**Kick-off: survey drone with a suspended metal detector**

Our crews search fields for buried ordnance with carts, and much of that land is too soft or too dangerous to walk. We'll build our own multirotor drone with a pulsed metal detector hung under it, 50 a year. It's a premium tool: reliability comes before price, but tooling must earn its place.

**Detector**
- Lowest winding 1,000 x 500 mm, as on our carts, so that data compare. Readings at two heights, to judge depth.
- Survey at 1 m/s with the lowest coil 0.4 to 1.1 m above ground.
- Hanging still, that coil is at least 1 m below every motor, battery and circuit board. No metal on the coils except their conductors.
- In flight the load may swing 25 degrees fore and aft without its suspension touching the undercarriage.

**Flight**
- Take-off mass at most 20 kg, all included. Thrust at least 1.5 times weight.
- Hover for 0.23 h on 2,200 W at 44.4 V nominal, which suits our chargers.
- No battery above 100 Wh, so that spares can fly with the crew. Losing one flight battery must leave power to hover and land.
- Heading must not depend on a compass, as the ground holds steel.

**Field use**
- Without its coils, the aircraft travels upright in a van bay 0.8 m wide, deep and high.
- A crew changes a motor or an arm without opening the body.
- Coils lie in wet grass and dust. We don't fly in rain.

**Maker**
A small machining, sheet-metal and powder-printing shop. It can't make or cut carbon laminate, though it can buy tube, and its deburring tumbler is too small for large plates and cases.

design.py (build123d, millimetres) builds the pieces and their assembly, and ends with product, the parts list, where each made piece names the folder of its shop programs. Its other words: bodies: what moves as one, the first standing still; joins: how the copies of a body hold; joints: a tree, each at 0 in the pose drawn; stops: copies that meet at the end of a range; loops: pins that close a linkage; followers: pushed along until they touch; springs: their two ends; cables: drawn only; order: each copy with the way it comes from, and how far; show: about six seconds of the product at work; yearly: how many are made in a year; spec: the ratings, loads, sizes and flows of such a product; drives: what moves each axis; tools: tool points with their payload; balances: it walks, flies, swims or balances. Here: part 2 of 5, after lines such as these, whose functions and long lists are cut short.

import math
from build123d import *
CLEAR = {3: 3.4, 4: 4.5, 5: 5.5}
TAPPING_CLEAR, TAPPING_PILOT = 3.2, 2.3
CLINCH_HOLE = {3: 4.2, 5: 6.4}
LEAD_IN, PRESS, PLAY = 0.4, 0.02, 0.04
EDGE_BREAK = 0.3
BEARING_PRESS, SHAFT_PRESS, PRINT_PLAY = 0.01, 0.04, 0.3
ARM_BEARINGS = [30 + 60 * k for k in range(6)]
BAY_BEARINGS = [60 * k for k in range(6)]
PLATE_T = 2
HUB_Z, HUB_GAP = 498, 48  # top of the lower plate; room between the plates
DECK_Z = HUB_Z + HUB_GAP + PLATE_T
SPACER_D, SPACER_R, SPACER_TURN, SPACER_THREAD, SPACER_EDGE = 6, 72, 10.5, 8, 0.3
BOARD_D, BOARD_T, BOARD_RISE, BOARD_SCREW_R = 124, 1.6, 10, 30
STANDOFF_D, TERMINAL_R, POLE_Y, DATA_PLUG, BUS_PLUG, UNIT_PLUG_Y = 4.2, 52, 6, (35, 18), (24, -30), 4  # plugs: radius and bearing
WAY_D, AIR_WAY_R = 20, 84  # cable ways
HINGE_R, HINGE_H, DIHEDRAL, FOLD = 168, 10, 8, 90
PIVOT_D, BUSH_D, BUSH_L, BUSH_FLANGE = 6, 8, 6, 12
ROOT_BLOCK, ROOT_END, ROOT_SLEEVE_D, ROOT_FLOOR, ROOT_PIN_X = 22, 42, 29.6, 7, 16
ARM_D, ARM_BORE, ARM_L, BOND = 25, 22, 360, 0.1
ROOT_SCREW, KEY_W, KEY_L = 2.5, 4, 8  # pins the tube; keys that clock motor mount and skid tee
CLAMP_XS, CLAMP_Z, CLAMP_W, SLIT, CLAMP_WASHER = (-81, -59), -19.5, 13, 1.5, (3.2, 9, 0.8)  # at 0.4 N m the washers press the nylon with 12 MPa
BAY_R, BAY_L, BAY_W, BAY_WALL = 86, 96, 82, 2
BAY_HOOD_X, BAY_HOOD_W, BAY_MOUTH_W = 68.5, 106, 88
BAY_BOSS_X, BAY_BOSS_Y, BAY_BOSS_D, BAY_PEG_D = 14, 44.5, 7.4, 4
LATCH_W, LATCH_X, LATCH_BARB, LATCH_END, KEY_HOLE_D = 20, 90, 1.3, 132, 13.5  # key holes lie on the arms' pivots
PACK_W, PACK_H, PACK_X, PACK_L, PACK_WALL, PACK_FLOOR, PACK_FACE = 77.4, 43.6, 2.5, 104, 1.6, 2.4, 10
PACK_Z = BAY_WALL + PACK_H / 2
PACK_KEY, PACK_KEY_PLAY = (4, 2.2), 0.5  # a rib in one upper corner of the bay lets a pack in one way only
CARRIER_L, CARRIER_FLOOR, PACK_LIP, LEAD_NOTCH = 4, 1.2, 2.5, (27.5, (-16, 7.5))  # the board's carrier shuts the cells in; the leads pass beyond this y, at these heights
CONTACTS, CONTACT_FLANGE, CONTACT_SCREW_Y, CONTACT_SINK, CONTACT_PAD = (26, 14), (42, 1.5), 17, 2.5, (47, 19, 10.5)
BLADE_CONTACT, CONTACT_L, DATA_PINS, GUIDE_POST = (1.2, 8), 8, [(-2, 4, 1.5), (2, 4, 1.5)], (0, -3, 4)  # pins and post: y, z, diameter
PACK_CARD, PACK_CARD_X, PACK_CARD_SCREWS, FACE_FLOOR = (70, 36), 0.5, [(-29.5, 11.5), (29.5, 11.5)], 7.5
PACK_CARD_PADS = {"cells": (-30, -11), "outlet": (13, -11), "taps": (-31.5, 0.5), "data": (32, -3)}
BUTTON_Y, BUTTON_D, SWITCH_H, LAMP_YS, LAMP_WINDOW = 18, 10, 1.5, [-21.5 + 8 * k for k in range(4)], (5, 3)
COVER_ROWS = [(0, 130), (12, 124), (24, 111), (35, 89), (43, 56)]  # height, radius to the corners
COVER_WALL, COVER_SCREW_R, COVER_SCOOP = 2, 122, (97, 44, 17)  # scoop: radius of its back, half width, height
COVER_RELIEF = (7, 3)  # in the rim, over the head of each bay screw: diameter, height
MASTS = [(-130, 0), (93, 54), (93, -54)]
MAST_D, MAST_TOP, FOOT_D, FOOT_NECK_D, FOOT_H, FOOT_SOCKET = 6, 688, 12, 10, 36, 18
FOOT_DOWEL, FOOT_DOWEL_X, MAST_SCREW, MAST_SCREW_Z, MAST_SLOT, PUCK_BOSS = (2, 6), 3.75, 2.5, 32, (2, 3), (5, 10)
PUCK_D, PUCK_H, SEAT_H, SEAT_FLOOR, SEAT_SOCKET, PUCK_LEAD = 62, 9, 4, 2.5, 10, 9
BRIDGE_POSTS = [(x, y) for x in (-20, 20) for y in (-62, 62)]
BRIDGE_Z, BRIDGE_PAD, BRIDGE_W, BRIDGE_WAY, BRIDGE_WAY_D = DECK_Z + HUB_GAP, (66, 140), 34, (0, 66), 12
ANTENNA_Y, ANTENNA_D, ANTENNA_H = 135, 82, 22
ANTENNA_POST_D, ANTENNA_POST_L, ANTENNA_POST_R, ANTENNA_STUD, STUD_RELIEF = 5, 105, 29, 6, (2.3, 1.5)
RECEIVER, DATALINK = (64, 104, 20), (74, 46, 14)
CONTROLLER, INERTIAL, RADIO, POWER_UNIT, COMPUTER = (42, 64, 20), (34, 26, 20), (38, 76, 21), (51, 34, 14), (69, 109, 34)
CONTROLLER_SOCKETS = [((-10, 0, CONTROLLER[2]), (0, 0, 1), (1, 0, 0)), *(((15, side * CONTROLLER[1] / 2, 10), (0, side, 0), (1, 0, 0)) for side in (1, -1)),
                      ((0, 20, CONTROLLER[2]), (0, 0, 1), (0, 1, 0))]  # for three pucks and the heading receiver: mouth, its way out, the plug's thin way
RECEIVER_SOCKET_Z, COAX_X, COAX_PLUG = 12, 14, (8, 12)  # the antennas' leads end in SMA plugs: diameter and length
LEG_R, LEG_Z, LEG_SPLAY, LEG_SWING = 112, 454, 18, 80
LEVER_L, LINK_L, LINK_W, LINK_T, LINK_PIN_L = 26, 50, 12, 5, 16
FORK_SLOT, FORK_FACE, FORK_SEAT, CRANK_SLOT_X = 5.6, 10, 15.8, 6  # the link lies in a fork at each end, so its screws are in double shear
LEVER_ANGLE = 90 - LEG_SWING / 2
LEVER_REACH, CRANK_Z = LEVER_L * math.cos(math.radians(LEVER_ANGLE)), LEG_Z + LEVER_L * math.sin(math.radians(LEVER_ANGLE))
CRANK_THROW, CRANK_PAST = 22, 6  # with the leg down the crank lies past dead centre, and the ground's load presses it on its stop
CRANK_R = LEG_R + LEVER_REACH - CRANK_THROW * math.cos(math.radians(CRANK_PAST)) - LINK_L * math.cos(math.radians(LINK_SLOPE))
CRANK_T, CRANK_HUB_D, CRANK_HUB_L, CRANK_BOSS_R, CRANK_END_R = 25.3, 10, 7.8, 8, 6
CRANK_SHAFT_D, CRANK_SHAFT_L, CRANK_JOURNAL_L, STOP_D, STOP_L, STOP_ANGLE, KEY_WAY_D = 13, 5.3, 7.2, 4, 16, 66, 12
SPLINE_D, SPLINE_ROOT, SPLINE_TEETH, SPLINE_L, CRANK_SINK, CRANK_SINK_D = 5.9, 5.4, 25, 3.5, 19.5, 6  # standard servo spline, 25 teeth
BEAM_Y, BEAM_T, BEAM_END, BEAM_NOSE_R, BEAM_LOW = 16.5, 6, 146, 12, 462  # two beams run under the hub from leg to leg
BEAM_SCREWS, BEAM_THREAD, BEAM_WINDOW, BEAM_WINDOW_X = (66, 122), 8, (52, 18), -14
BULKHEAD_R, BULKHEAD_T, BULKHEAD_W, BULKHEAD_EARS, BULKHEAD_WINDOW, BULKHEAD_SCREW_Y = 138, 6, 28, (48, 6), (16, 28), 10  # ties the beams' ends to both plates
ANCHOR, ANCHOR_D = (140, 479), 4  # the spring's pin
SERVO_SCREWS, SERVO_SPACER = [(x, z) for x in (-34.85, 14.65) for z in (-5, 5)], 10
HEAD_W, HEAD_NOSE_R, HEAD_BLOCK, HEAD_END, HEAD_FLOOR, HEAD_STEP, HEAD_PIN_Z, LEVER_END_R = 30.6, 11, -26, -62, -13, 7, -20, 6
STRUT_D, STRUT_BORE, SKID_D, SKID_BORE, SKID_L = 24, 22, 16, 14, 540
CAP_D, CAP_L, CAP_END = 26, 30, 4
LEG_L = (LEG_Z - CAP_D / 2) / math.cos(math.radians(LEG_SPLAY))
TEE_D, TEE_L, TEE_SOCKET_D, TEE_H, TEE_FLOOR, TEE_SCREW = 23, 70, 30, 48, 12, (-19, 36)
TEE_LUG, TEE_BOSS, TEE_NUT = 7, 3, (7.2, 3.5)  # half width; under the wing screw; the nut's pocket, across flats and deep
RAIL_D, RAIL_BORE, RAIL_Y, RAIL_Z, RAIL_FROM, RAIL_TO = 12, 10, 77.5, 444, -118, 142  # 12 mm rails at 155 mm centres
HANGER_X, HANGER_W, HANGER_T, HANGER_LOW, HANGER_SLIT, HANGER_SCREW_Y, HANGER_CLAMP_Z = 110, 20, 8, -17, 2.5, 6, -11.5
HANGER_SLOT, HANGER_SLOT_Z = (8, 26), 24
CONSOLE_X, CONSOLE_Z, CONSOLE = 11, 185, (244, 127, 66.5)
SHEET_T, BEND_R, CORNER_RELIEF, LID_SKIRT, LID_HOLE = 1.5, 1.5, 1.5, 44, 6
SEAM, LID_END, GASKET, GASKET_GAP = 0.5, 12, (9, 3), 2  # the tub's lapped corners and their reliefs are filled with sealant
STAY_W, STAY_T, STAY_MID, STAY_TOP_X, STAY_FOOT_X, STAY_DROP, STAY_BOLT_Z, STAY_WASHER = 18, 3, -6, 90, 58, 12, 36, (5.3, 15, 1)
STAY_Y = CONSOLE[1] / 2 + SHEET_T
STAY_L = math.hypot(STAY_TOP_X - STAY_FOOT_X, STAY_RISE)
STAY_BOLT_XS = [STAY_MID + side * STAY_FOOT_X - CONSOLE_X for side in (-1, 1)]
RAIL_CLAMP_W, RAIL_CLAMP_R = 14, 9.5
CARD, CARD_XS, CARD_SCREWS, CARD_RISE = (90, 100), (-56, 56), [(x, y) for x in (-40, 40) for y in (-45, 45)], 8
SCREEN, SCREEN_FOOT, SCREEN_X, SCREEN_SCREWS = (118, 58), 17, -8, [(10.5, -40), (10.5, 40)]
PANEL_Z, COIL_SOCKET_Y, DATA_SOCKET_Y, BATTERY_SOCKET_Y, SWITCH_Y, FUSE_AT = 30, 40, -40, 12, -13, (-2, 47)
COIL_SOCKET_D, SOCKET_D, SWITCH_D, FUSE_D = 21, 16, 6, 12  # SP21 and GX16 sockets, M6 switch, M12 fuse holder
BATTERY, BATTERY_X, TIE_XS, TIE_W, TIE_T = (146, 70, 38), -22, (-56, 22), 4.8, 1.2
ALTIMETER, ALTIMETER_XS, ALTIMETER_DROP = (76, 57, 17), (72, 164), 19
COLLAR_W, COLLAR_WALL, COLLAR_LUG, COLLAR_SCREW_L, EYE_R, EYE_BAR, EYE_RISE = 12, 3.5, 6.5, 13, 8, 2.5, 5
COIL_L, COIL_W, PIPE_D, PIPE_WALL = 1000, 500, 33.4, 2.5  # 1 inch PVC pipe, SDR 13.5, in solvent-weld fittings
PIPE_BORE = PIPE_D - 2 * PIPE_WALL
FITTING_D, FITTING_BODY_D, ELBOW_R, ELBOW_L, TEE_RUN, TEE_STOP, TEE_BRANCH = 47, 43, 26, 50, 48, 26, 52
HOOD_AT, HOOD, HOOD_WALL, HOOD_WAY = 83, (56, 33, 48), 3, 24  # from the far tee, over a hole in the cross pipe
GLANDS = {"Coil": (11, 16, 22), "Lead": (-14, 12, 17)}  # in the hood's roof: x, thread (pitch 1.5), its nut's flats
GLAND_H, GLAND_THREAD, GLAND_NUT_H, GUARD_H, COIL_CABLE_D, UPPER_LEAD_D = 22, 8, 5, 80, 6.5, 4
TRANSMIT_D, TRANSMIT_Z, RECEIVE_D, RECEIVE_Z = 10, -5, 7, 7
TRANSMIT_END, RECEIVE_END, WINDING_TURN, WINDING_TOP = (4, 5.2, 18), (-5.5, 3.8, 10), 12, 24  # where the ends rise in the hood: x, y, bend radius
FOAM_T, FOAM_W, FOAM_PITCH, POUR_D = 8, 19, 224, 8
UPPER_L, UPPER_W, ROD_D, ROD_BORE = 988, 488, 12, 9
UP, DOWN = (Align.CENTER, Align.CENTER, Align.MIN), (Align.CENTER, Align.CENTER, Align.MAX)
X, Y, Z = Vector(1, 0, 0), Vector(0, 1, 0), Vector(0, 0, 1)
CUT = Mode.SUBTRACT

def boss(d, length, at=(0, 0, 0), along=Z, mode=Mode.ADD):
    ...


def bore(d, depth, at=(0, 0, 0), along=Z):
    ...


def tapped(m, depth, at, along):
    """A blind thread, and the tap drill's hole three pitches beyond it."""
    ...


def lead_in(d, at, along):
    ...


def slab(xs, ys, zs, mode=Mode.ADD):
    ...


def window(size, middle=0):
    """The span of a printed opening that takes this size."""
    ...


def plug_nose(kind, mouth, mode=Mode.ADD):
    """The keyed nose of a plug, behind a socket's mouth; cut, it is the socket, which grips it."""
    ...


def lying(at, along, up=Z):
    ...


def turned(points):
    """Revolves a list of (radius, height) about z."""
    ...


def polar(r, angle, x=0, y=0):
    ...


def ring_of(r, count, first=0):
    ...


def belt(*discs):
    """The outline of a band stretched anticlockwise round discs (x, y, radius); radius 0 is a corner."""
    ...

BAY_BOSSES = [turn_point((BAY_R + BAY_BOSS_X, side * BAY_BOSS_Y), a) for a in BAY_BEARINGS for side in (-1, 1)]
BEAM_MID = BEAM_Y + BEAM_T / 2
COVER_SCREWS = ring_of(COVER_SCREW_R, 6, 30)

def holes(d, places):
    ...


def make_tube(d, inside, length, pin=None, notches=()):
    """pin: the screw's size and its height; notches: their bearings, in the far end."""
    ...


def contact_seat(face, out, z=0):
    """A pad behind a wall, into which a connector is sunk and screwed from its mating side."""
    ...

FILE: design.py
def make_battery_bay():
    half, inner = BAY_W / 2, BAY_W / 2 - BAY_WALL
    with BuildPart() as bay:
        slab((0, BAY_HOOD_X), (-half, half), (0, HUB_GAP))
        for x, wide, high in ((BAY_HOOD_X, BAY_HOOD_W, HUB_GAP + PLATE_T), (BAY_L, BAY_MOUTH_W, HUB_GAP)):
            with BuildSketch(Plane.YZ.offset(x)) as hood:
                Rectangle(wide, high, align=(Align.CENTER, Align.MIN))
                chamfer(hood.vertices(), 4)
        loft()
        for side in (-1, 1):
            boss(BAY_BOSS_D, HUB_GAP, (BAY_BOSS_X, side * BAY_BOSS_Y, 0))
            slab((BAY_BOSS_X - 2, BAY_BOSS_X + 2), (side * inner, side * BAY_BOSS_Y), (0, HUB_GAP))
            boss(BAY_PEG_D, PLATE_T - 0.2, (BAY_BOSS_X, side * BAY_BOSS_Y, 0), -Z)
            bore(TAPPING_PILOT, 10, (BAY_BOSS_X, side * BAY_BOSS_Y, HUB_GAP), -Z)
        slab((BAY_WALL, BAY_L), (-inner, inner), (BAY_WALL, HUB_GAP - BAY_WALL), CUT)
        with BuildSketch(Plane.XY.offset(4)):  # the hood's cheeks are hollow
            for side in (-1, 1):
                Polygon(*[(BAY_HOOD_X, side * half), (BAY_HOOD_X, side * (BAY_HOOD_W / 2 - BAY_WALL)), (BAY_L - BAY_WALL, side * (BAY_MOUTH_W / 2 - 1.4)), (BAY_L - BAY_WALL, side * half)][::-side], align=None)
        extrude(amount=HUB_GAP - 8, mode=CUT)
        with BuildSketch():
            with Locations((34, 0)):
                RectangleRounded(58, 70, 4)
        extrude(amount=HUB_GAP, mode=CUT)
        with BuildSketch(Plane.XZ):
            with Locations((43, HUB_GAP / 2)):
                RectangleRounded(42, 36, 6)
        extrude(amount=half, both=True, mode=CUT)
        contact_seat(BAY_WALL, 1, PACK_Z)
        with BuildSketch(Plane.YZ):
            with Locations((-31, HUB_GAP / 2), (31, HUB_GAP / 2)):
                RectangleRounded(10, 36, 4)
        extrude(amount=BAY_WALL, mode=CUT)
        slab((BAY_WALL, BAY_L - 1), (inner - PACK_KEY[0], inner), (HUB_GAP - BAY_WALL - PACK_KEY[1], HUB_GAP - BAY_WALL))
        for side in (-1, 1):  # with the pack out, a key reaches the neighbouring arm's hinge screw or its nut
            x, y = polar(HINGE_R, side * ARM_BEARINGS[0], -BAY_R)
            bore(KEY_HOLE_D, BAY_MOUTH_W - 20, (x, y, HINGE_H), Vector(*polar(1, side * (ARM_BEARINGS[0] - 90))))
        for side in (-1, 1):  # a tongue of the floor is the pack's latch
            slab((BAY_HOOD_X, BAY_L), (side * LATCH_W / 2, side * (LATCH_W / 2 + 1)), (0, BAY_WALL), CUT)
        with BuildSketch() as tab:  # it stands out beyond the pack's face, for a fingertip
            Polygon((BAY_L, -LATCH_W / 2), (LATCH_END, -LATCH_W / 2), (LATCH_END, LATCH_W / 2), (BAY_L, LATCH_W / 2), align=None)
            fillet(tab.vertices().group_by(Axis.X)[-1], 4)
        extrude(amount=BAY_WALL)
        for x in (LATCH_END - 4, LATCH_END - 8):
            slab((x, x + 1.5), (3 - LATCH_W / 2, LATCH_W / 2 - 3), (BAY_WALL - 0.5, BAY_WALL), CUT)
        with BuildSketch(Plane.XZ):
            Polygon((LATCH_X, BAY_WALL), (LATCH_X + 4, BAY_WALL), (LATCH_X, BAY_WALL + LATCH_BARB), align=None)
        extrude(amount=LATCH_W / 2 - 2, both=True)
        for x in (BAY_HOOD_X + 8, BAY_HOOD_X + 17):  # grooves across the hood
            slab((x, x + 2), (-inner + 4, inner - 4), (HUB_GAP - 0.4, HUB_GAP + PLATE_T), CUT)
    return bay.part


PACK_INSIDE = ((PACK_WALL - PACK_W / 2, PACK_W / 2 - PACK_WALL), (PACK_FLOOR - PACK_H / 2, PACK_H / 2 - PACK_WALL))


def make_pack_shell():
    rebate_y, rebate_z = BAY_W / 2 - BAY_WALL - PACK_KEY[0] - PACK_KEY_PLAY, HUB_GAP - BAY_WALL - PACK_KEY[1] - PACK_KEY_PLAY - PACK_Z
    with BuildPart() as shell:
        with BuildSketch(Plane.YZ):
            RectangleRounded(PACK_W, PACK_H, 2)
        extrude(amount=PACK_L)
        chamfer(shell.edges().group_by(Axis.X)[0], 0.8)
        slab((PACK_WALL, PACK_L), *PACK_INSIDE, CUT)
        for end, ys in ((PACK_L - 3, (-36, -13)), (LATCH_X - PACK_X - 3, (-11, 11)), (PACK_L - 3, (13, 36))):  # the cells lie on ribs
            slab((PACK_WALL, end), ys, (PACK_WALL - PACK_H / 2, 0), CUT)
        slab((PACK_WALL, BAY_L - PACK_X + PACK_WALL), (rebate_y - PACK_WALL, PACK_INSIDE[0][1]), (rebate_z - PACK_WALL, PACK_INSIDE[1][1]))
        slab((0, BAY_L - PACK_X), (rebate_y, PACK_W), (rebate_z, PACK_H), CUT)  # for the bay's rib
        contact_seat(0, -1)
        slab((LATCH_X - PACK_X - 0.1, LATCH_X - PACK_X + 4.5), (-LATCH_W / 2, LATCH_W / 2), (-PACK_H / 2, LATCH_BARB + 0.2 - PACK_H / 2), CUT)  # blind, for the barb
    return shell.part


CARD_ROOM = [size + 2 * PRINT_PLAY for size in PACK_CARD]


def pack_lip():
    slab((-PACK_LIP, 0), *((low + PRINT_PLAY / 2, high - PRINT_PLAY / 2) for low, high in PACK_INSIDE))


def make_board_carrier():
    """A shallow tray between shell and face. The board is screwed to it from outside, and soldered before the face goes on."""
    floor, top, (notch_y, notch_zs) = CARRIER_FLOOR - PACK_LIP, CARRIER_L + PACK_CARD_X, LEAD_NOTCH
    with BuildPart() as carrier:
        with BuildSketch(Plane.YZ):
            RectangleRounded(PACK_W, PACK_H, 2)
        extrude(amount=CARRIER_L)
        pack_lip()
        slab((floor, CARRIER_L), *((-size / 2, size / 2) for size in CARD_ROOM), CUT)
        slab((CARRIER_L - PACK_LIP - PRINT_PLAY, CARRIER_L), *PACK_INSIDE, CUT)
        for side in (-1, 1):
            slab((-PACK_LIP, 0), (side * notch_y, side * PACK_W), notch_zs, CUT)
        for y, z in PACK_CARD_SCREWS:
            boss(6.5, top - floor, (floor, y, z), X)
            bore(TAPPING_PILOT, 5.6, (top, y, z), -X)
        boss(4, top - floor, (floor, BUTTON_Y, 0), X)  # bears the push on the button
    return carrier.part


def make_pack_face():
    wide, tall = CARD_ROOM
    with BuildPart() as face:
        for x, less in ((0, 0), (6, 2), (PACK_FACE, 8)):
            with BuildSketch(Plane.YZ.offset(x)):
                RectangleRounded(PACK_W - less, PACK_H - less, 2 + less / 2)
        loft(ruled=True)
        pack_lip()
        for x, less, corner in ((-PACK_LIP, 0, 0.5), (PACK_CARD_X + BOARD_T + 2.5, 0, 0.5), (FACE_FLOOR, 4, 3)):
            with BuildSketch(Plane.YZ.offset(x)):
                RectangleRounded(wide - less, tall - less, corner)
        loft(ruled=True, mode=CUT)
        bore(BUTTON_D + 3, 0.8, (PACK_FACE, BUTTON_Y, 0), -X)
        bore(BUTTON_D + PRINT_PLAY, PACK_FACE, (0, BUTTON_Y, 0), X)
        for y in LAMP_YS:
            slab((0, PACK_FACE), window(LAMP_WINDOW[0], y), window(LAMP_WINDOW[1]), CUT)
    return face.part


def make_pack_board():
    with BuildPart() as board:
        with BuildSketch():
            Rectangle(*PACK_CARD)
            holes(3.2, PACK_CARD_SCREWS)
            holes(3.75, [PACK_CARD_PADS["cells"], PACK_CARD_PADS["outlet"]])  # for 4 mm2 leads
        extrude(amount=BOARD_T)
    return board.part


def make_pack_button():
    """z = 0 is the face's inner side; a thin web lets the cap sink onto the switch."""
    top, tip = PACK_FACE - FACE_FLOOR, PACK_CARD_X + BOARD_T + SWITCH_H + 0.2 - FACE_FLOOR
    with BuildPart() as button:
        turned([(0, tip), (1.5, tip), (1.5, 0), (BUTTON_D / 2 - 0.5, 0), (BUTTON_D / 2 - 0.5, -1), (BUTTON_D / 2 + 2, -1), (BUTTON_D / 2 + 2, 0), (BUTTON_D / 2, 0), (BUTTON_D / 2, top - 0.5), (BUTTON_D / 2 - 0.5, top), (0, top)])
    return button.part


def make_light_pipe():
    wide, high = LAMP_WINDOW
    with BuildPart() as pipe:
        slab((FACE_FLOOR - 1, FACE_FLOOR), (LAMP_YS[0] - wide, LAMP_YS[-1] + wide), (-high, high))
        for y in LAMP_YS:
            slab((FACE_FLOOR - 3.5, PACK_FACE), (y - wide / 2, y + wide / 2), (-high / 2, high / 2))
    return pipe.part


def make_connector(male):
    """Mates toward +x at x = 0: two power blades, two data pins and a guide post, or the sunken sprung contacts that take them."""
    (wide, high), (thick, tall), (post_y, post_z, post_d) = CONTACTS, BLADE_CONTACT, GUIDE_POST
    reach, play, mode = (CONTACT_L, 0, Mode.ADD) if male else (-CONTACT_L, 0.1, CUT)
    with BuildPart() as connector:
        slab((-CONTACT_PAD[2] + 1, 0), (-wide / 2, wide / 2), (-high / 2, high / 2))
        slab((-CONTACT_SINK - CONTACT_FLANGE[1], -CONTACT_SINK), (-CONTACT_FLANGE[0] / 2, CONTACT_FLANGE[0] / 2), (-high / 2, high / 2))
        for side in (-1, 1):
            bore(TAPPING_CLEAR, CONTACT_PAD[2], (0, side * CONTACT_SCREW_Y, 0), -X)
            slab((0, reach), (side * POLE_Y - thick / 2, side * POLE_Y + thick / 2), (-tall / 2 - 5 * play, tall / 2 + 5 * play), mode)
        for y, z, d in DATA_PINS:
            boss(d, CONTACT_L - 2, (0, y, z), X * reach, mode)
        boss(post_d + play, CONTACT_L, (0, post_y, post_z), X * reach, mode)
        if not male:
            lead_in(post_d + play, (0, post_y, post_z), -X)
    return connector.part


# ---- Cover, masts and antennas
def cover_body(wall):
    """The crown, less a scoop over each pack; with a wall, the room inside it."""
    back, half, high = COVER_SCOOP
    with BuildPart() as body:
        for z, r in COVER_ROWS:
            with BuildSketch(Plane.XY.offset(z - wall * z / COVER_ROWS[-1][0])) as ring:
                RegularPolygon(r - 1.4 * wall, 6, rotation=30)
                fillet(ring.vertices(), 14)
        loft()
        for a in BAY_BEARINGS:
            with BuildSketch(Plane(Rot(0, 0, a) * Plane.YZ.offset(back - wall).location)):
                Ellipse(half + wall, high + wall)
            extrude(amount=back, mode=CUT)
    return body.part


def make_top_cover():
    with BuildPart() as cover:
        add(cover_body(0))
        for a in ARM_BEARINGS:  # a ridge runs from the crown down to each lock
            with BuildSketch(Plane(Rot(0, 0, a) * Plane.XZ.location)):
                with BuildLine():
                    crest = Spline(*((r - 1, z + 2.5) for z, r in COVER_ROWS[1:]))
                    Polyline(crest @ 1, (50, 40), (100, 0), (COVER_ROWS[0][1] - 1, 0), (COVER_ROWS[0][1] - 1, 4), crest @ 0)
                make_face()
            extrude(amount=8, both=True)
        add(cover_body(COVER_WALL), mode=CUT)
        for x, y in COVER_SCREWS:
            boss(10, 13, (x, y, 0))
            bore(CLEAR[3] + PRINT_PLAY, 4, (x, y, 0))
            bore(6.6, 40, (x, y, 4))
        for x, y in BAY_BOSSES:
            bore(*COVER_RELIEF, (x, y, 0))
        for x, y in BRIDGE_POSTS:
            bore(SPACER_D + 1, HUB_GAP, (x, y, 0))
        for x, y in MASTS[1:]:
            bore(FOOT_D + 1, HUB_GAP, (x, y, 0))
            bore(PUCK_BOSS[1], HUB_GAP, (x - PUCK_LEAD, y, 0))
        bore(9, HUB_GAP, (*BRIDGE_WAY, 0))  # lead to the antenna bridge
        for a in BAY_BEARINGS:  # vents, one of which the front mast's lead also takes
            with BuildSketch(Plane(Rot(0, 0, a) * Plane.YZ.offset(COVER_SCOOP[0] + 1).location)):
                with Locations((0, 7)), GridLocations(14, 1, 3, 1):
                    SlotOverall(10, 5)
            extrude(amount=-2 - COVER_WALL, mode=CUT)
    return cover.part


FOOT_PROFILE = [(FOOT_D / 2, 0), (FOOT_D / 2, 10), (FOOT_NECK_D / 2, 24), (FOOT_NECK_D / 2, FOOT_H)]


def make_mast_foot():
    with BuildPart() as foot:
        turned([(0, 0), *FOOT_PROFILE, (0, FOOT_H)])
        bore(MAST_D + BOND, FOOT_SOCKET, (0, 0, FOOT_H), -Z)
        tapped(3, SPACER_THREAD, (0, 0, 0), Z)
        bore(FOOT_DOWEL[0] - PRESS, FOOT_DOWEL[1], (FOOT_DOWEL_X, 0, 0))
        bore(MAST_SCREW + 0.2, FOOT_D, (0, 0, MAST_SCREW_Z), -Y)
        bore(MAST_SCREW, FOOT_D, (0, 0, MAST_SCREW_Z), Y)  # M2.5
    return foot.part


MAST_LOW = FOOT_H - FOOT_SOCKET
MAST_L = MAST_TOP - DECK_Z - MAST_LOW


def make_mast():
    wide, deep = MAST_SLOT
    with BuildPart() as mast:
        add(make_tube(MAST_D, 4, MAST_L, (MAST_SCREW, MAST_SCREW_Z - MAST_LOW)))
        slab((-MAST_D, MAST_D), (-wide / 2, wide / 2), (MAST_L - deep, MAST_L), CUT)
    return mast.part


def make_puck_seat():
    with BuildPart() as seat:
        turned([(0, 0), ((MAST_D + PRINT_PLAY) / 2, 0), ((MAST_D + PRINT_PLAY) / 2, -SEAT_SOCKET), (5, -SEAT_SOCKET), (6, -1), (PUCK_D / 2 - 3, 0), (PUCK_D / 2, 2), (PUCK_D / 2, SEAT_H),
                (PUCK_D / 2 - 1.2, SEAT_H), (PUCK_D / 2 - 1.2, SEAT_FLOOR), (0, SEAT_FLOOR)])
        slab((-4, 4), (0.1 - MAST_SLOT[0] / 2, MAST_SLOT[0] / 2 - 0.1), (PRINT_PLAY - MAST_SLOT[1], 0))
        slab(window(PUCK_BOSS[0], PUCK_LEAD), window(PUCK_BOSS[1]), (-2, SEAT_FLOOR), CUT)  # the lead's plug passes too
    return seat.part


PUCK_MOUTH, RECEIVER_MOUTH = lying((PUCK_LEAD, 0, -SEAT_FLOOR), -Z, X), lying((0, RECEIVER[1] / 2, RECEIVER_SOCKET_Z), Y)
CONTROLLER_MOUTHS = [lying(at, Vector(out), Vector(thin)) for at, out, thin in CONTROLLER_SOCKETS]


def make_puck():
    long, wide = PUCK_BOSS
    with BuildPart() as puck:
        boss(PUCK_D - 2.7, PUCK_H)
        fillet(puck.edges().group_by(Axis.Z)[-1], 5)
        slab((PUCK_LEAD - long / 2, PUCK_LEAD + long / 2), (-wide / 2, wide / 2), (-SEAT_FLOOR, 0))
        plug_nose("Signal", PUCK_MOUTH, CUT)
    return puck.part


ANTENNA_POSTS = ring_of(ANTENNA_POST_R, 3, 90)


def make_antenna():
    with BuildPart() as antenna:
        with BuildSketch(Plane.XZ):
            with BuildLine():
                rim = Polyline((0, ANTENNA_H), (0, 0), (ANTENNA_D / 2 - 5, 0), (ANTENNA_D / 2, 5), (ANTENNA_D / 2, 8))
                Spline(rim @ 1, (ANTENNA_D / 2 - 12, ANTENNA_H - 3), rim @ 0, tangents=((-0.3, 1), (-1, 0)))
            make_face()
        revolve(axis=Axis.Z)
        with Locations((0, 0, 7)):  # seam between base and dome
            Torus(ANTENNA_D / 2, 0.5, mode=CUT)
        for x, y in ring_of(ANTENNA_D / 2 - 1, 6):  # lugs of the dome's screws
            boss(7, 5, (x, y, 3))
        for x, y in ANTENNA_POSTS:
            bore(3, ANTENNA_STUD + 1, (x, y, 0))
        boss(9, 12, (0, 0, 0), -Z)  # coaxial socket
    return antenna.part


def make_antenna_post():
    with BuildPart() as post:
        boss(ANTENNA_POST_D, ANTENNA_POST_L)
        boss(3, ANTENNA_STUD, (0, 0, ANTENNA_POST_L))  # M3
        bore(3, STUD_RELIEF[1], (0, 0, ANTENNA_POST_L))
        boss(*STUD_RELIEF, (0, 0, ANTENNA_POST_L))
        tapped(3, SPACER_THREAD, (0, 0, 0), Z)
    return post.part


def make_antenna_bridge():
    with BuildPart() as bridge:
        with BuildSketch() as plan:
            RectangleRounded(*BRIDGE_PAD, 8)
            Rectangle(BRIDGE_W, 2 * ANTENNA_Y)
            with Locations((0, ANTENNA_Y), (0, -ANTENNA_Y)):
                Circle(ANTENNA_POST_R + 6)
                Circle(ANTENNA_POST_R - 9, mode=CUT)
            holes(CLEAR[3], BRIDGE_POSTS + [(side * x, side * (ANTENNA_Y + y)) for side in (1, -1) for x, y in ANTENNA_POSTS])
            holes(BRIDGE_WAY_D, [BRIDGE_WAY])
            fillet([v for v in plan.vertices() if abs(abs(v.X) - BRIDGE_W / 2) < 0.01], 3)
        extrude(amount=PLATE_T)
    return bridge.part


def make_case(size, edge=3, screws=()):
    """A bought unit in a plain case; screws are tapped in its top."""
    with BuildPart() as case:
        with BuildSketch():
            RectangleRounded(*size[:2], edge)
        extrude(amount=size[2])
        for x, y in screws:
            bore(3, 7, (x, y, size[2]), -Z)
    return case.part


def make_flight_controller():
    with BuildPart() as unit:
        add(make_case(CONTROLLER))
        for mouth in CONTROLLER_MOUTHS:
            plug_nose("Signal", mouth, CUT)
    return unit.part


def make_heading_receiver():
    with BuildPart() as unit:
        add(make_case(RECEIVER))
        plug_nose("Signal", RECEIVER_MOUTH, CUT)
        for side in (-1, 1):
            boss(*COAX_PLUG, (side * COAX_X, side * RECEIVER[1] / 2, RECEIVER_SOCKET_Z), side * Y)
    return unit.part


def make_datalink():
    with BuildPart() as unit:
        add(make_case(DATALINK))
        boss(9, 14, (DATALINK[0] / 2, -12, DATALINK[2] / 2), X)
        boss(10, 52, (DATALINK[0] / 2 + 12, -12, -16))  # whip aerial
    return unit.part


def make_altimeter():
    span = (ALTIMETER_XS[1] - ALTIMETER_XS[0]) / 2
    with BuildPart() as unit:
        with BuildSketch():
            RectangleRounded(2 * span + 16, 36, 5)
            with GridLocations(2 * span, 20, 2, 2):
                Circle(TAPPING_CLEAR / 2, mode=CUT)
        extrude(amount=-3)
        with BuildSketch():
            RectangleRounded(*ALTIMETER[:2], 5)
        extrude(amount=-ALTIMETER[2])
    return unit.part


# ---- Legs
BEAM_TOP = HUB_Z - PLATE_T
LEVER_TIP = polar(LEVER_L, LEVER_ANGLE - LEG_SPLAY)  # in the leg's head
CRANK_AT, ANCHOR_AT = (CRANK_R, CRANK_Z - LEG_Z), (ANCHOR[0], ANCHOR[1] - LEG_Z)  # in a beam: from the hub's axis, above the pivots
CRANK_PIN_AT = polar(CRANK_THROW, CRANK_PAST, *CRANK_AT)
STOP_AT = polar(CRANK_END_R + STOP_D / 2, STOP_ANGLE, *CRANK_PIN_AT)
KEY_WAYS = [(LEG_R, LEVER_L), (-CRANK_PIN_AT[0], CRANK_PIN_AT[1])]  # a key reaches each link screw through one of the beams
SERVO_HOLES = [(CRANK_AT[0] + x, CRANK_AT[1] + z) for x, z in SERVO_SCREWS]
BEAM_TAPS = [side * x for side in (-1, 1) for x in (*BEAM_SCREWS, BULKHEAD_R)]


def both_ends(x, y):
    return [(x, y, 0), (-x, y, 0)]


def beam_profile():
    top, low = BEAM_TOP - LEG_Z, BEAM_LOW - LEG_Z
    with BuildSketch() as profile:
        end = belt((LEG_R, 0, BEAM_NOSE_R), (BEAM_END - 4, ANCHOR_AT[1] - 3, 4), (BEAM_END, top, 0), (LEG_R - BEAM_NOSE_R, top, 0))
        add([end, end.rotate(Axis.Y, 180)])
        Polygon((-LEG_R, low), (LEG_R, low), (LEG_R, top), (-LEG_R, top), align=None)
        fillet([v for v in profile.vertices() if abs(v.Y - low) < 0.01], 5.5)
    return profile.sketch


def beam_window():
    with BuildSketch() as opening:
        with Locations((BEAM_WINDOW_X, (BEAM_TOP + BEAM_LOW) / 2 - LEG_Z)):
            RectangleRounded(*BEAM_WINDOW, 6)
    return opening.sketch


def make_leg_beam():
    """Its +x end carries one leg's servo and stop, its other end the far side of the other leg."""
    with BuildPart() as beam:
        extrude(beam_profile(), BEAM_T, dir=Z)
        extrude(beam_window(), BEAM_T, dir=Z, mode=CUT)
        for d, places in ((PIVOT_D, both_ends(LEG_R, 0)), (CRANK_HUB_D + 2, both_ends(*CRANK_AT)), (KEY_WAY_D, KEY_WAYS),
                          (ANCHOR_D - PRESS, [ANCHOR_AT, STOP_AT]), (ANCHOR_D + 0.1, both_ends(*ANCHOR_AT)[1:]), (3, SERVO_HOLES)):  # the last are M3
            for place in places:
                bore(d, BEAM_T, Vector(place))
        for x in BEAM_TAPS:
            tapped(3, BEAM_THREAD, (x, BEAM_TOP - LEG_Z, BEAM_T / 2), -Y)
    return beam.part


def bulkhead_profile():
    half, ear, thick = BULKHEAD_W / 2, BULKHEAD_EARS[0] / 2, BULKHEAD_EARS[1]
    with BuildSketch() as profile:
        Polygon((-ear, 0), (ear, 0), (ear, thick), (half, thick), (half, HUB_GAP), (-half, HUB_GAP), (-half, thick), (-ear, thick), align=None)
        fillet([v for v in profile.vertices() if abs(v.Y - thick) < 0.01 and abs(v.X) < ear - 1], 2.5)
    return profile.sketch


def bulkhead_window():
    with BuildSketch() as opening:
        with Locations((0, HUB_GAP / 2)):
            SlotOverall(*BULKHEAD_WINDOW[::-1], rotation=90)
    return opening.sketch


def make_leg_bulkhead():
    with BuildPart() as bulkhead:
        extrude(bulkhead_profile(), BULKHEAD_T, dir=Z)
        extrude(bulkhead_window(), BULKHEAD_T, dir=Z, mode=CUT)
        for side in (-1, 1):
            bore(CLEAR[3], BULKHEAD_EARS[1], (side * BEAM_MID, 0, BULKHEAD_T / 2), Y)
            tapped(3, BEAM_THREAD, (side * BULKHEAD_SCREW_Y, HUB_GAP, BULKHEAD_T / 2), -Y)
    return bulkhead.part


def head_profile():
    half = HEAD_W / 2
    return belt((-half, HEAD_BLOCK, 0), (half, HEAD_BLOCK, 0), (*LEVER_TIP, LEVER_END_R), (0, 0, HEAD_NOSE_R), (-half, HEAD_FLOOR, 0))


def make_leg_head():
    with BuildPart() as head:
        extrude(Plane.XZ * head_profile(), HEAD_W / 2, both=True)
        boss(ROOT_SLEEVE_D, HEAD_BLOCK - HEAD_END, (0, 0, HEAD_END))
        for ys in ((-HEAD_W, -FORK_FACE), (-FORK_SLOT / 2, FORK_SLOT / 2)):  # room for the screw's head, and for the link
            slab((-HEAD_W, HEAD_W), ys, (HEAD_STEP, HEAD_W), CUT)
        bore(STRUT_D + BOND, HEAD_FLOOR - HEAD_END, (0, 0, HEAD_END))
        lead_in(STRUT_D + BOND, (0, 0, HEAD_END), Z)
        bore(BUSH_D, HEAD_W, (0, HEAD_W / 2, 0), -Y)
        for side in (-1, 1):
            lead_in(BUSH_D, (0, side * HEAD_W / 2, 0), -side * Y)
        bore(PIVOT_D, FORK_SEAT, (LEVER_TIP[0], -FORK_FACE, LEVER_TIP[1]), Y)
        bore(5, HEAD_W, (LEVER_TIP[0], -FORK_FACE, LEVER_TIP[1]), Y)  # M5
        bore(3, HEAD_W / 2, (-HEAD_W / 2, 0, HEAD_PIN_Z), X)  # M3, pins the strut
    return head.part


def spline_points(less=0):
    return [polar((d - less) / 2, 360 * (k + step) / SPLINE_TEETH) for k in range(SPLINE_TEETH) for step, d in ((0, SPLINE_D), (0.5, SPLINE_ROOT))]


def crank_profile():
    return belt((0, 0, CRANK_BOSS_R), (CRANK_THROW, 0, CRANK_END_R))


def make_crank():
    with BuildPart() as crank:
        extrude(crank_profile(), CRANK_T, dir=Z)
        boss(CRANK_HUB_D - PLAY, CRANK_HUB_L, (0, 0, CRANK_T))
        boss(CRANK_SHAFT_D, CRANK_SHAFT_L, along=-Z)
        boss(CRANK_HUB_D - PLAY, CRANK_SHAFT_L + CRANK_JOURNAL_L, along=-Z)  # runs in the other beam
        with BuildSketch(Plane.XY.offset(CRANK_T + CRANK_HUB_L)):
            Polygon(*spline_points(), align=None)
        extrude(amount=-SPLINE_L, mode=CUT)
        bore(CLEAR[3], CRANK_T + CRANK_HUB_L)
        bore(CRANK_SINK_D, CRANK_SINK + CRANK_SHAFT_L + CRANK_JOURNAL_L, (0, 0, CRANK_SINK), -Z)  # way of the servo's screw
        slab((CRANK_SLOT_X, 2 * CRANK_THROW), (-CRANK_THROW, CRANK_THROW), (FORK_FACE - FORK_SLOT / 2, FORK_FACE + FORK_SLOT / 2), CUT)
        bore(PIVOT_D, FORK_SEAT, (CRANK_THROW, 0, 0))
        bore(5, CRANK_T, (CRANK_THROW, 0, 0))  # M5
    return crank.part


def make_link():
    with BuildPart() as link:
        with BuildSketch():
            SlotCenterToCenter(LINK_L, LINK_W)
            holes(PIVOT_D, ring_of(LINK_L / 2, 2))
        extrude(amount=LINK_T)
    return link.part


def make_servo_case():
    """Standard servo, 40.4 x 20: z = 0 is the ears' upper face, the output is on the z axis."""
    with BuildPart() as case:
        slab((-30.3, 10.1), (-10, 10), (-29.2, 7.5))
        fillet(case.edges().filter_by(Axis.Z), 1)
        slab((-37.35, 17.15), (-10, 10), (-2.5, 0))
        boss(13, 1.6, (0, 0, 7.5))
        bore(SPLINE_D + 0.1, 6, (0, 0, 9.1), -Z)
        for x, y in SERVO_SCREWS:
            bore(4.4, 2.5, (x, y, 0), -Z)
    return case.part

def make_servo_output():
    with BuildPart() as output:
        boss(SPLINE_D, 6, (0, 0, 3.1))
        with BuildSketch(Plane.XY.offset(9.1)):
            Polygon(*spline_points(0.04), align=None)
        extrude(amount=3.8)
        bore(3, 8, (0, 0, 12.9), -Z)
    return output.part


def make_leg_strut():
    return make_tube(STRUT_D, STRUT_BORE, LEG_L - TEE_FLOOR + HEAD_FLOOR, (3, HEAD_FLOOR - HEAD_PIN_Z), (90, 270))


def make_skid_tee():
    y, z = TEE_SCREW
    with BuildPart() as tee:
        boss(TEE_D, TEE_L, (0, -TEE_L / 2, 0), Y)
        chamfer(tee.edges().filter_by(GeomType.CIRCLE), 1.5)
        turned([(0, 0), (TEE_D / 2 - 2, 0), (TEE_SOCKET_D / 2, TEE_FLOOR), (TEE_SOCKET_D / 2, TEE_H), (0, TEE_H)])
        slab((-TEE_LUG - TEE_NUT[1], TEE_LUG), (y - 6, -STRUT_D / 2 + 3), (z - 6, z + 6))
        boss(9, TEE_BOSS, (TEE_LUG, y, z), X)  # lifts the wing clear of the socket
        with BuildSketch(Plane.YZ.offset(-TEE_LUG)), Locations((y, z)):
            RegularPolygon(TEE_NUT[0] / 2, 6, major_radius=False, rotation=90)
        extrude(amount=-TEE_NUT[1], mode=CUT)
        bore(SKID_D + PRINT_PLAY, TEE_L, (0, -TEE_L / 2, 0), Y)
        bore(STRUT_D + BOND, TEE_H, (0, 0, TEE_FLOOR))
        lead_in(STRUT_D + BOND, (0, 0, TEE_H), -Z)
        slab((-STRUT_D / 2 - 1, STRUT_D / 2 + 1), (-KEY_W / 2, KEY_W / 2), (TEE_FLOOR, TEE_FLOOR + KEY_L))
        slab((-SLIT / 2, SLIT / 2), (-TEE_L, -KEY_W), (TEE_FLOOR + 6, TEE_H), CUT)
        bore(CLEAR[4], 2 * TEE_LUG + TEE_BOSS, (-TEE_LUG, y, z), X)
    return tee.part


def make_wing_screw():
    with BuildPart() as screw:
        boss(4, 25, (0, 0, 0), -Z)
        boss(7.6, 7)
        with BuildSketch(Plane.XY.offset(6)):
            SlotOverall(30, 12)
        extrude(amount=7)
        fillet(screw.edges().group_by(Axis.Z)[-1], 2)
    return screw.part


def make_skid_cap():
    with BuildPart() as cap:
        boss(CAP_D, CAP_L, (0, 0, -CAP_END))
        fillet(cap.edges().filter_by(GeomType.CIRCLE), 4)
        for z in (5, 15):
            with Locations((0, 0, z + 1)):
                Torus(CAP_D / 2 + 0.5, 1.5, mode=CUT)
        bore(SKID_D, CAP_L)
    return cap.part


# ---- Collars: slit rings about x, drawn shut by a screw on the +y side
def collar_r(d):
    return d / 2 + COLLAR_WALL


def eye_bar(d):
    return collar_r(d) + EYE_RISE + EYE_R


def make_collar(d, eyes=(), foot=False, sides=(1,)):
    r = collar_r(d)
    with BuildPart() as collar:
        boss(2 * r, COLLAR_W, (-COLLAR_W / 2, 0, 0), X)
        chamfer(collar.edges().filter_by(GeomType.CIRCLE), 0.8)
        for side in sides:
            slab((-4, 4), (side * (d / 2 - 2), side * (r + 7.5)), (-COLLAR_LUG, COLLAR_LUG))
        for out in eyes:
            with Locations(Plane(out * (r + EYE_RISE), x_dir=-out, z_dir=out.cross(X))):
                Torus(EYE_R, EYE_BAR)
        if foot:
            slab((-4.5, 4.5), (-14, 14), (-ALTIMETER_DROP, -8))
            for y in (-10, 10):
                bore(TAPPING_PILOT, 8, (0, y, -ALTIMETER_DROP))
        bore(d + BOND, 4 * COLLAR_W, (-2 * COLLAR_W, 0, 0), X)
        for side in sides:
            slab((-COLLAR_W, COLLAR_W), (0, side * (2 * r + 8)), (-SLIT / 2, SLIT / 2), CUT)
            bore(TAPPING_CLEAR, COLLAR_LUG, (0, side * (r + 3.5), 0))
            bore(TAPPING_PILOT, COLLAR_LUG, (0, side * (r + 3.5), 0), -Z)
    return collar.part


def half_of(whole, keep=Keep.TOP):
    with BuildPart() as half:
        add(whole)
        split(bisect_by=Plane.XY, keep=keep)
    return half.part


def make_arm_collar():
    return make_collar(ARM_D, [-Z])


def make_altimeter_collar():
    return make_collar(ARM_D, foot=True)


def make_spring_collar():
    return make_collar(STRUT_D, [Z])


def make_upper_collar():
    return make_collar(ROD_D, [Z, -Y])


def make_bottom_collar():
    return half_of(make_collar(PIPE_D, [Z], sides=(-1, 1)))


def make_collar_strap():
    return half_of(make_collar(PIPE_D, sides=(-1, 1)), Keep.BOTTOM)


# ---- Payload rails and console
HANGER_TOP = BEAM_TOP - RAIL_Z


def hanger_profile():
    return belt((3 - HANGER_W / 2, HANGER_LOW + 3, 3), (HANGER_W / 2 - 3, HANGER_LOW + 3, 3), (HANGER_W / 2, HANGER_TOP, 0), (-HANGER_W / 2, HANGER_TOP, 0))


def hanger_slot():
    with BuildSketch() as slot:
        with Locations((0, HANGER_SLOT_Z)):
            SlotOverall(HANGER_SLOT[1], HANGER_SLOT[0], rotation=90)
    return slot.sketch


def make_rail_hanger():
    with BuildPart() as hanger:
        with BuildSketch():
            add(hanger_profile())
            add(hanger_slot(), mode=CUT)
            Circle(RAIL_D / 2, mode=CUT)
            Rectangle(HANGER_SLIT, -HANGER_LOW, align=(Align.CENTER, Align.MAX), mode=CUT)
        extrude(amount=HANGER_T)
        for side in (-1, 1):
            tapped(3, BEAM_THREAD, (side * HANGER_SCREW_Y, HANGER_TOP, HANGER_T / 2), -Y)
        bore(CLEAR[3], HANGER_W / 2, (0, HANGER_CLAMP_Z, HANGER_T / 2), X)
        bore(3, HANGER_W / 2, (0, HANGER_CLAMP_Z, HANGER_T / 2), -X)  # M3
    return hanger.part


def make_rail_clamp():
    inner = STAY_Y + STAY_T - RAIL_Y
    with BuildPart() as clamp:
        with BuildSketch(Plane.YZ):
            with Locations((0, -STAY_DROP / 2 + 1)):
                RectangleRounded(-2 * inner, STAY_DROP + 2 * RAIL_CLAMP_R - 2, 3)
            Circle((RAIL_D + BOND) / 2, mode=CUT)
            Rectangle(SLIT, 3 * STAY_DROP, align=(Align.CENTER, Align.MAX), mode=CUT)
        extrude(amount=RAIL_CLAMP_W / 2, both=True)
        bore(CLEAR[4], -2 * inner, (0, inner, -STAY_DROP), Y)
    return clamp.part


def make_console_stay():
    with BuildPart() as stay:
        with BuildSketch():
            with Locations((STAY_L / 2, 0)):
                SlotCenterToCenter(STAY_L, STAY_W)
            holes(CLEAR[5], [(0, 0)])
            holes(CLEAR[4], [(STAY_L, 0)])
        extrude(amount=STAY_T)
    return stay.part


def channel(wide, high, legs=(-1, 1)):
    """The section of a bent sheet: a floor on y = 0, and a leg up at either end."""
    out = BEND_R + SHEET_T
    with BuildSketch() as section:
        with Locations((0, high)):
            RectangleRounded(wide, 2 * high, out)
            RectangleRounded(wide - 2 * SHEET_T, 2 * high - 2 * SHEET_T, BEND_R, mode=CUT)
            Rectangle(wide, high, align=(Align.CENTER, Align.MIN), mode=CUT)
        if len(legs) == 1:
            Rectangle(wide, high, align=(Align.MIN, Align.MIN), mode=CUT)
    return section.sketch


def cut_edges(sheet):
    """Where the two skins of a bent sheet meet its narrow cut faces."""
    rim = [edge for face in sheet.faces() if 2 * face.area / face.outer_wire().length < SHEET_T for edge in face.edges()]
    return [edge for edge in rim if rim.count(edge) == 1]


TUB_H, TUB_LAP_Z = CONSOLE[2] - GASKET_GAP, BEND_R + SHEET_T + CORNER_RELIEF
TUB_SIDE_L, TUB_END_W = (size - 2 * TUB_LAP_Z for size in CONSOLE[:2])
TUB_END_LAP = CONSOLE[1] - 2 * (SHEET_T + SEAM)
CARD_POSTS = [(x + u, v) for x in CARD_XS for u, v in CARD_SCREWS]
PANEL_HOLES = [(y, z, d + 0.2) for y, z, d in ((COIL_SOCKET_Y, PANEL_Z, COIL_SOCKET_D), (DATA_SOCKET_Y, PANEL_Z, SOCKET_D), (BATTERY_SOCKET_Y, PANEL_Z, SOCKET_D),
                                               (SWITCH_Y, PANEL_Z, SWITCH_D), (*FUSE_AT, FUSE_D))]


def make_console_tub():
    with BuildPart() as tub:
        extrude(Plane.YZ * channel(CONSOLE[1], TUB_H), TUB_SIDE_L / 2, both=True)
        extrude(Plane.XZ * channel(CONSOLE[0], TUB_H), TUB_END_W / 2, both=True)
        x, y = CONSOLE[0] / 2, CONSOLE[1] / 2
        for side in (-1, 1):  # above the bends the sides lap the ends
            slab((-x, x), (side * y, side * (y - SHEET_T)), (TUB_LAP_Z, TUB_H))
            slab((side * x, side * (x - SHEET_T)), (-TUB_END_LAP / 2, TUB_END_LAP / 2), (TUB_LAP_Z, TUB_H))
        chamfer(cut_edges(tub), EDGE_BREAK)
        for x, y in CARD_POSTS:
            bore(STANDOFF_D, SHEET_T, (x, y, 0))
        for x, y in SCREEN_SCREWS:
            bore(CLEAR[3], SHEET_T, (SCREEN_X + x, y, 0))
        for x in STAY_BOLT_XS:
            bore(CLINCH_HOLE[5], CONSOLE[1], (x, -CONSOLE[1] / 2, STAY_BOLT_Z), Y)
        for y, z, d in PANEL_HOLES:
            bore(d, SHEET_T, (-CONSOLE[0] / 2, y, z), X)
    return tub.part


LID_BOLT_Z, LID_L = CONSOLE[2] + SHEET_T - STAY_BOLT_Z, CONSOLE[0] + 2 * (SHEET_T + SEAM)
LID_SIDE_L, LID_END_W = LID_L - 2 * TUB_LAP_Z, 2 * (STAY_Y - TUB_LAP_Z)


def make_console_lid():
    """Drawn on its back, as it is bent."""
    with BuildPart() as lid:
        extrude(Plane.YZ * channel(2 * STAY_Y, LID_SKIRT), LID_SIDE_L / 2, both=True)
        extrude(Plane.XZ * channel(LID_L, LID_END), LID_END_W / 2, both=True)
        chamfer(cut_edges(lid), EDGE_BREAK)
        for x in STAY_BOLT_XS:
            bore(LID_HOLE, 2 * STAY_Y, (x, -STAY_Y, LID_BOLT_Z), Y)
    return lid.part


def make_lid_gasket():
    """Hangs from z = 0, and is drawn at its free thickness; the tub's rim sinks a third into it."""
    wide, thick = GASKET
    long, across = LID_L - 2 * SHEET_T, CONSOLE[1]
    with BuildPart() as gasket:
        slab((-long / 2, long / 2), (-across / 2, across / 2), (-thick, 0))
        fillet(gasket.edges().group_by(Axis.Z)[-1], BEND_R)
        slab((wide - long / 2, long / 2 - wide), (wide - across / 2, across / 2 - wide), (-thick, 0), CUT)
    return gasket.part


def make_console_screen():
    wide, high = SCREEN
    with BuildPart() as screen:
        extrude(Plane.XZ * Pos(SCREEN_FOOT, 0) * channel(2 * SCREEN_FOOT, high, (-1,)), wide / 2, both=True)
        for x, y in SCREEN_SCREWS:
            bore(CLINCH_HOLE[3], SHEET_T, (x, y, 0))
        bore(WAY_D, SHEET_T, (0, 0, PANEL_Z), X)
    return screen.part


def make_card():
    with BuildPart() as card:
        with BuildSketch():
            Rectangle(*CARD)
            holes(3.2, CARD_SCREWS)
        extrude(amount=BOARD_T)
    return card.part


def make_transmitter_board():
    return make_card()


def make_receiver_board():
    return make_card()


def make_panel_socket(d):
    """z = 0 is the panel's outer face."""
    with BuildPart() as socket:
        boss(d, 19, (0, 0, -9))
        boss(d + 3, 2.5, (0, 0, -SHEET_T), -Z)
        bore(d - 2.8, 10)
    return socket.part


def make_cable_plug(d):
    r = d / 2
    with BuildPart() as plug:
        turned([(0, 0.5), (r - 1.55, 0.5), (r - 1.55, 10), (r, 10), (r, 3), (r + 1.5, 3), (r + 1.5, 16), (r + 0.5, 16), (r + 0.5, 38), (r + 1.5, 38), (r + 1.5, 50), (5, 72), (0, 72)])
    return plug.part


def make_fuse_holder():
    r = FUSE_D / 2
    with BuildPart() as holder:
        turned([(0, -28), (r - 1, -28), (r - 1, -10), (r, -10), (r, 0), (r + 1.5, 0), (r + 1.5, 3), (r - 0.5, 3), (r - 0.5, 11), (0, 11)])
    return holder.part


def make_toggle_switch():
    with BuildPart() as switch:
        slab((-6.6, 6.6), (-4, 4), (-SHEET_T - 13, -SHEET_T))
        boss(SWITCH_D, 9, (0, 0, -SHEET_T))
        with Locations(Plane((0, 0, 7), z_dir=(0.05, 0, 1))):
            Cone(1.3, 1.8, 20, align=UP)
    return switch.part


def make_battery_tie():
    top, y = CONSOLE[2] + SHEET_T, STAY_Y
    hug = [(-CONSOLE[1] / 2, 0), (CONSOLE[1] / 2, 0), (y, top - LID_SKIRT), (y, top), (BATTERY[1] / 2, top + BATTERY[2]), (-BATTERY[1] / 2, top + BATTERY[2]), (-y, top), (-y, top - LID_SKIRT)]
    with BuildPart() as tie:
        with BuildSketch(Plane.YZ):
            add(belt(*((u, v, TIE_T) for u, v in hug)))
            Polygon(*hug, align=None, mode=CUT)
        extrude(amount=TIE_W / 2, both=True)
        slab((-4, 4), (-4, 4), (top + BATTERY[2], top + BATTERY[2] + 5))
    return tie.part


# ---- Coils
PIPE_L = COIL_W - 2 * ELBOW_R
CORNERS = [(-1, -1), (1, -1), (1, 1), (-1, 1)]  # near left, near right, far right, far left
PIPES = [lying((u * TEE_STOP, v * COIL_W / 2, 0), u * X) for u, v in CORNERS] + [lying((u * COIL_L / 2, -PIPE_L / 2, 0), Y) for u in (-1, 1)]  # in the bottom frame
FOAMS = [pipe * Pos(0, 0, (PIPE_L - FOAM_T + side * FOAM_PITCH) / 2) for pipe in PIPES for side in (-1, 1)]
HOOD_WAY_Z, HOOD_STRAP_XS = PIPE_L + ELBOW_R - HOOD_AT, [side * (HOOD[0] - COLLAR_W) / 2 for side in (-1, 1)]


def make_coil_pipe():
    """The foam is poured in through the underside."""
    with BuildPart() as pipe:
        add(make_tube(PIPE_D, PIPE_BORE, PIPE_L))
        bore(POUR_D, PIPE_D, (0, 0, PIPE_L / 2), -Y)
    return pipe.part


def make_cross_pipe():
    with BuildPart() as pipe:
        add(make_tube(PIPE_D, PIPE_BORE, PIPE_L))
        bore(HOOD_WAY, PIPE_D, (0, 0, HOOD_WAY_Z), Y)
    return pipe.part


def bend(radius, d, mode=Mode.ADD):
    """A quarter turn from the x to the y axis, round the corner at the origin."""
    with BuildSketch(Plane.YZ.offset(radius)) as section:
        Circle(d / 2)
    revolve(section.sketch, Axis((radius, radius, 0), -Z), 90, mode=mode)


def socket_band(stop, end, along):
    """The outside of a fitting's socket, with its edges broken."""
    r = FITTING_D / 2
    with BuildPart() as band:
        turned([(0, stop), (r - 1, stop), (r, stop + 1), (r, end - 1), (r - 1, end), (0, end)])
    add(band.part.moved(Location(Plane((0, 0, 0), z_dir=along))))


def make_elbow():
    with BuildPart() as elbow:
        bend(ELBOW_R, FITTING_BODY_D)
        for along in (X, Y):
            socket_band(ELBOW_R, ELBOW_L, along)
            bore(PIPE_D + BOND, ELBOW_L - ELBOW_R, along * ELBOW_R, along)
            lead_in(PIPE_D + BOND, along * ELBOW_L, -along)
        bend(ELBOW_R, PIPE_BORE, CUT)
    return elbow.part


BRANCH_BORE = PIPE_BORE - 2


def make_pipe_tee():
    with BuildPart() as tee:
        boss(FITTING_D - 2, 2 * TEE_STOP, -X * TEE_STOP, X)
        boss(FITTING_BODY_D, ELBOW_R, (0, 0, 0), -Y)
        for along, stop, end in ((X, TEE_STOP, TEE_RUN), (-X, TEE_STOP, TEE_RUN), (-Y, ELBOW_R, TEE_BRANCH)):
            socket_band(stop, end, along)
            bore(PIPE_D + BOND, end - stop, along * stop, along)
            lead_in(PIPE_D + BOND, along * end, -along)
        bore(PIPE_BORE, 2 * TEE_STOP, -X * TEE_STOP, X)
        bore(BRANCH_BORE, ELBOW_R, (0, 0, 0), -Y)
    return tee.part


def make_splice_hood():
    """A saddle along x, held by two collar straps. The glands' nuts lie in pockets under its roof."""
    long, wide, high = HOOD
    with BuildPart() as hood:
        with BuildSketch():
            RectangleRounded(long, wide, 2 * HOOD_WALL)
        extrude(amount=high)
        fillet(hood.edges().group_by(Axis.Z)[-1], 2)
        boss(2 * collar_r(PIPE_D), long, (-long / 2, 0, 0), X)
        for x in HOOD_STRAP_XS:
            y = collar_r(PIPE_D) + 3.5
            slab((x - 4, x + 4), (-y - 4, y + 4), (0, COLLAR_LUG))
            for side in (-1, 1):
                bore(TAPPING_CLEAR, COLLAR_LUG, (x, side * y, 0))
        split(bisect_by=Plane.XY.offset(SLIT / 2))
        bore(PIPE_D + BOND, long, (-long / 2, 0, 0), X)
        with BuildSketch():
            RectangleRounded(long - 2 * HOOD_WALL, wide - 2 * HOOD_WALL, HOOD_WALL)
        extrude(amount=high - HOOD_WALL - GLAND_NUT_H, mode=CUT)
        for x, d, flats in GLANDS.values():
            with BuildSketch(Plane.XY.offset(high - HOOD_WALL)), Locations((x, 0)):
                RegularPolygon((flats + PRINT_PLAY) / 2, 6, major_radius=False)
            extrude(amount=-GLAND_NUT_H, mode=CUT)
            bore(d + PRINT_PLAY, high, (x, 0, 0))
    return hood.part


def make_bundle(points, radii, d, inside=0, close=False):
    """A round section along straights and bends."""
    with BuildPart() as bundle:
        with BuildLine() as run:
            FilletPolyline(*points, radius=radii, close=close)
        path = run.wire()
        with BuildSketch(Plane(path @ 0, z_dir=path % 0)):
            Circle(d / 2)
            if inside:
                Circle(inside / 2, mode=CUT)
        sweep(path=path)
    return bundle.part


def round_frame(long, wide, gap, z=0):
    """Once round a frame, from beside the middle of its far side and back."""
    half = [(gap, wide / 2, z), (long / 2, wide / 2, z), (long / 2, -wide / 2, z)]
    return half + [(-x, y, z) for x, y, z in reversed(half)]


def make_winding(d, z, end):
    """Both ends turn through the far tee into the cross pipe, and rise into the hood."""
    ahead, aside, rise = end
    y = COIL_W / 2 - HOOD_AT - ahead
    points = [(aside, y, WINDING_TOP), (aside, y, z), *round_frame(COIL_L, COIL_W, aside, z), (-aside, y, z), (-aside, y, WINDING_TOP)]
    return make_bundle(points, [rise, WINDING_TURN, *[ELBOW_R] * 4, WINDING_TURN, rise], d)


def make_transmit_winding():
    return make_winding(TRANSMIT_D, TRANSMIT_Z, TRANSMIT_END)


def make_receive_winding():
    return make_winding(RECEIVE_D, RECEIVE_Z, RECEIVE_END)


def make_winding_spacer():
    """The poured foam passes its two flats."""
    with BuildPart() as spacer:
        with BuildSketch():
            Circle(PIPE_BORE / 2)
            Rectangle(FOAM_W, PIPE_D, mode=Mode.INTERSECT)
            holes(TRANSMIT_D, [(0, TRANSMIT_Z)])
            holes(RECEIVE_D, [(0, RECEIVE_Z)])
        extrude(amount=FOAM_T)
    return spacer.part
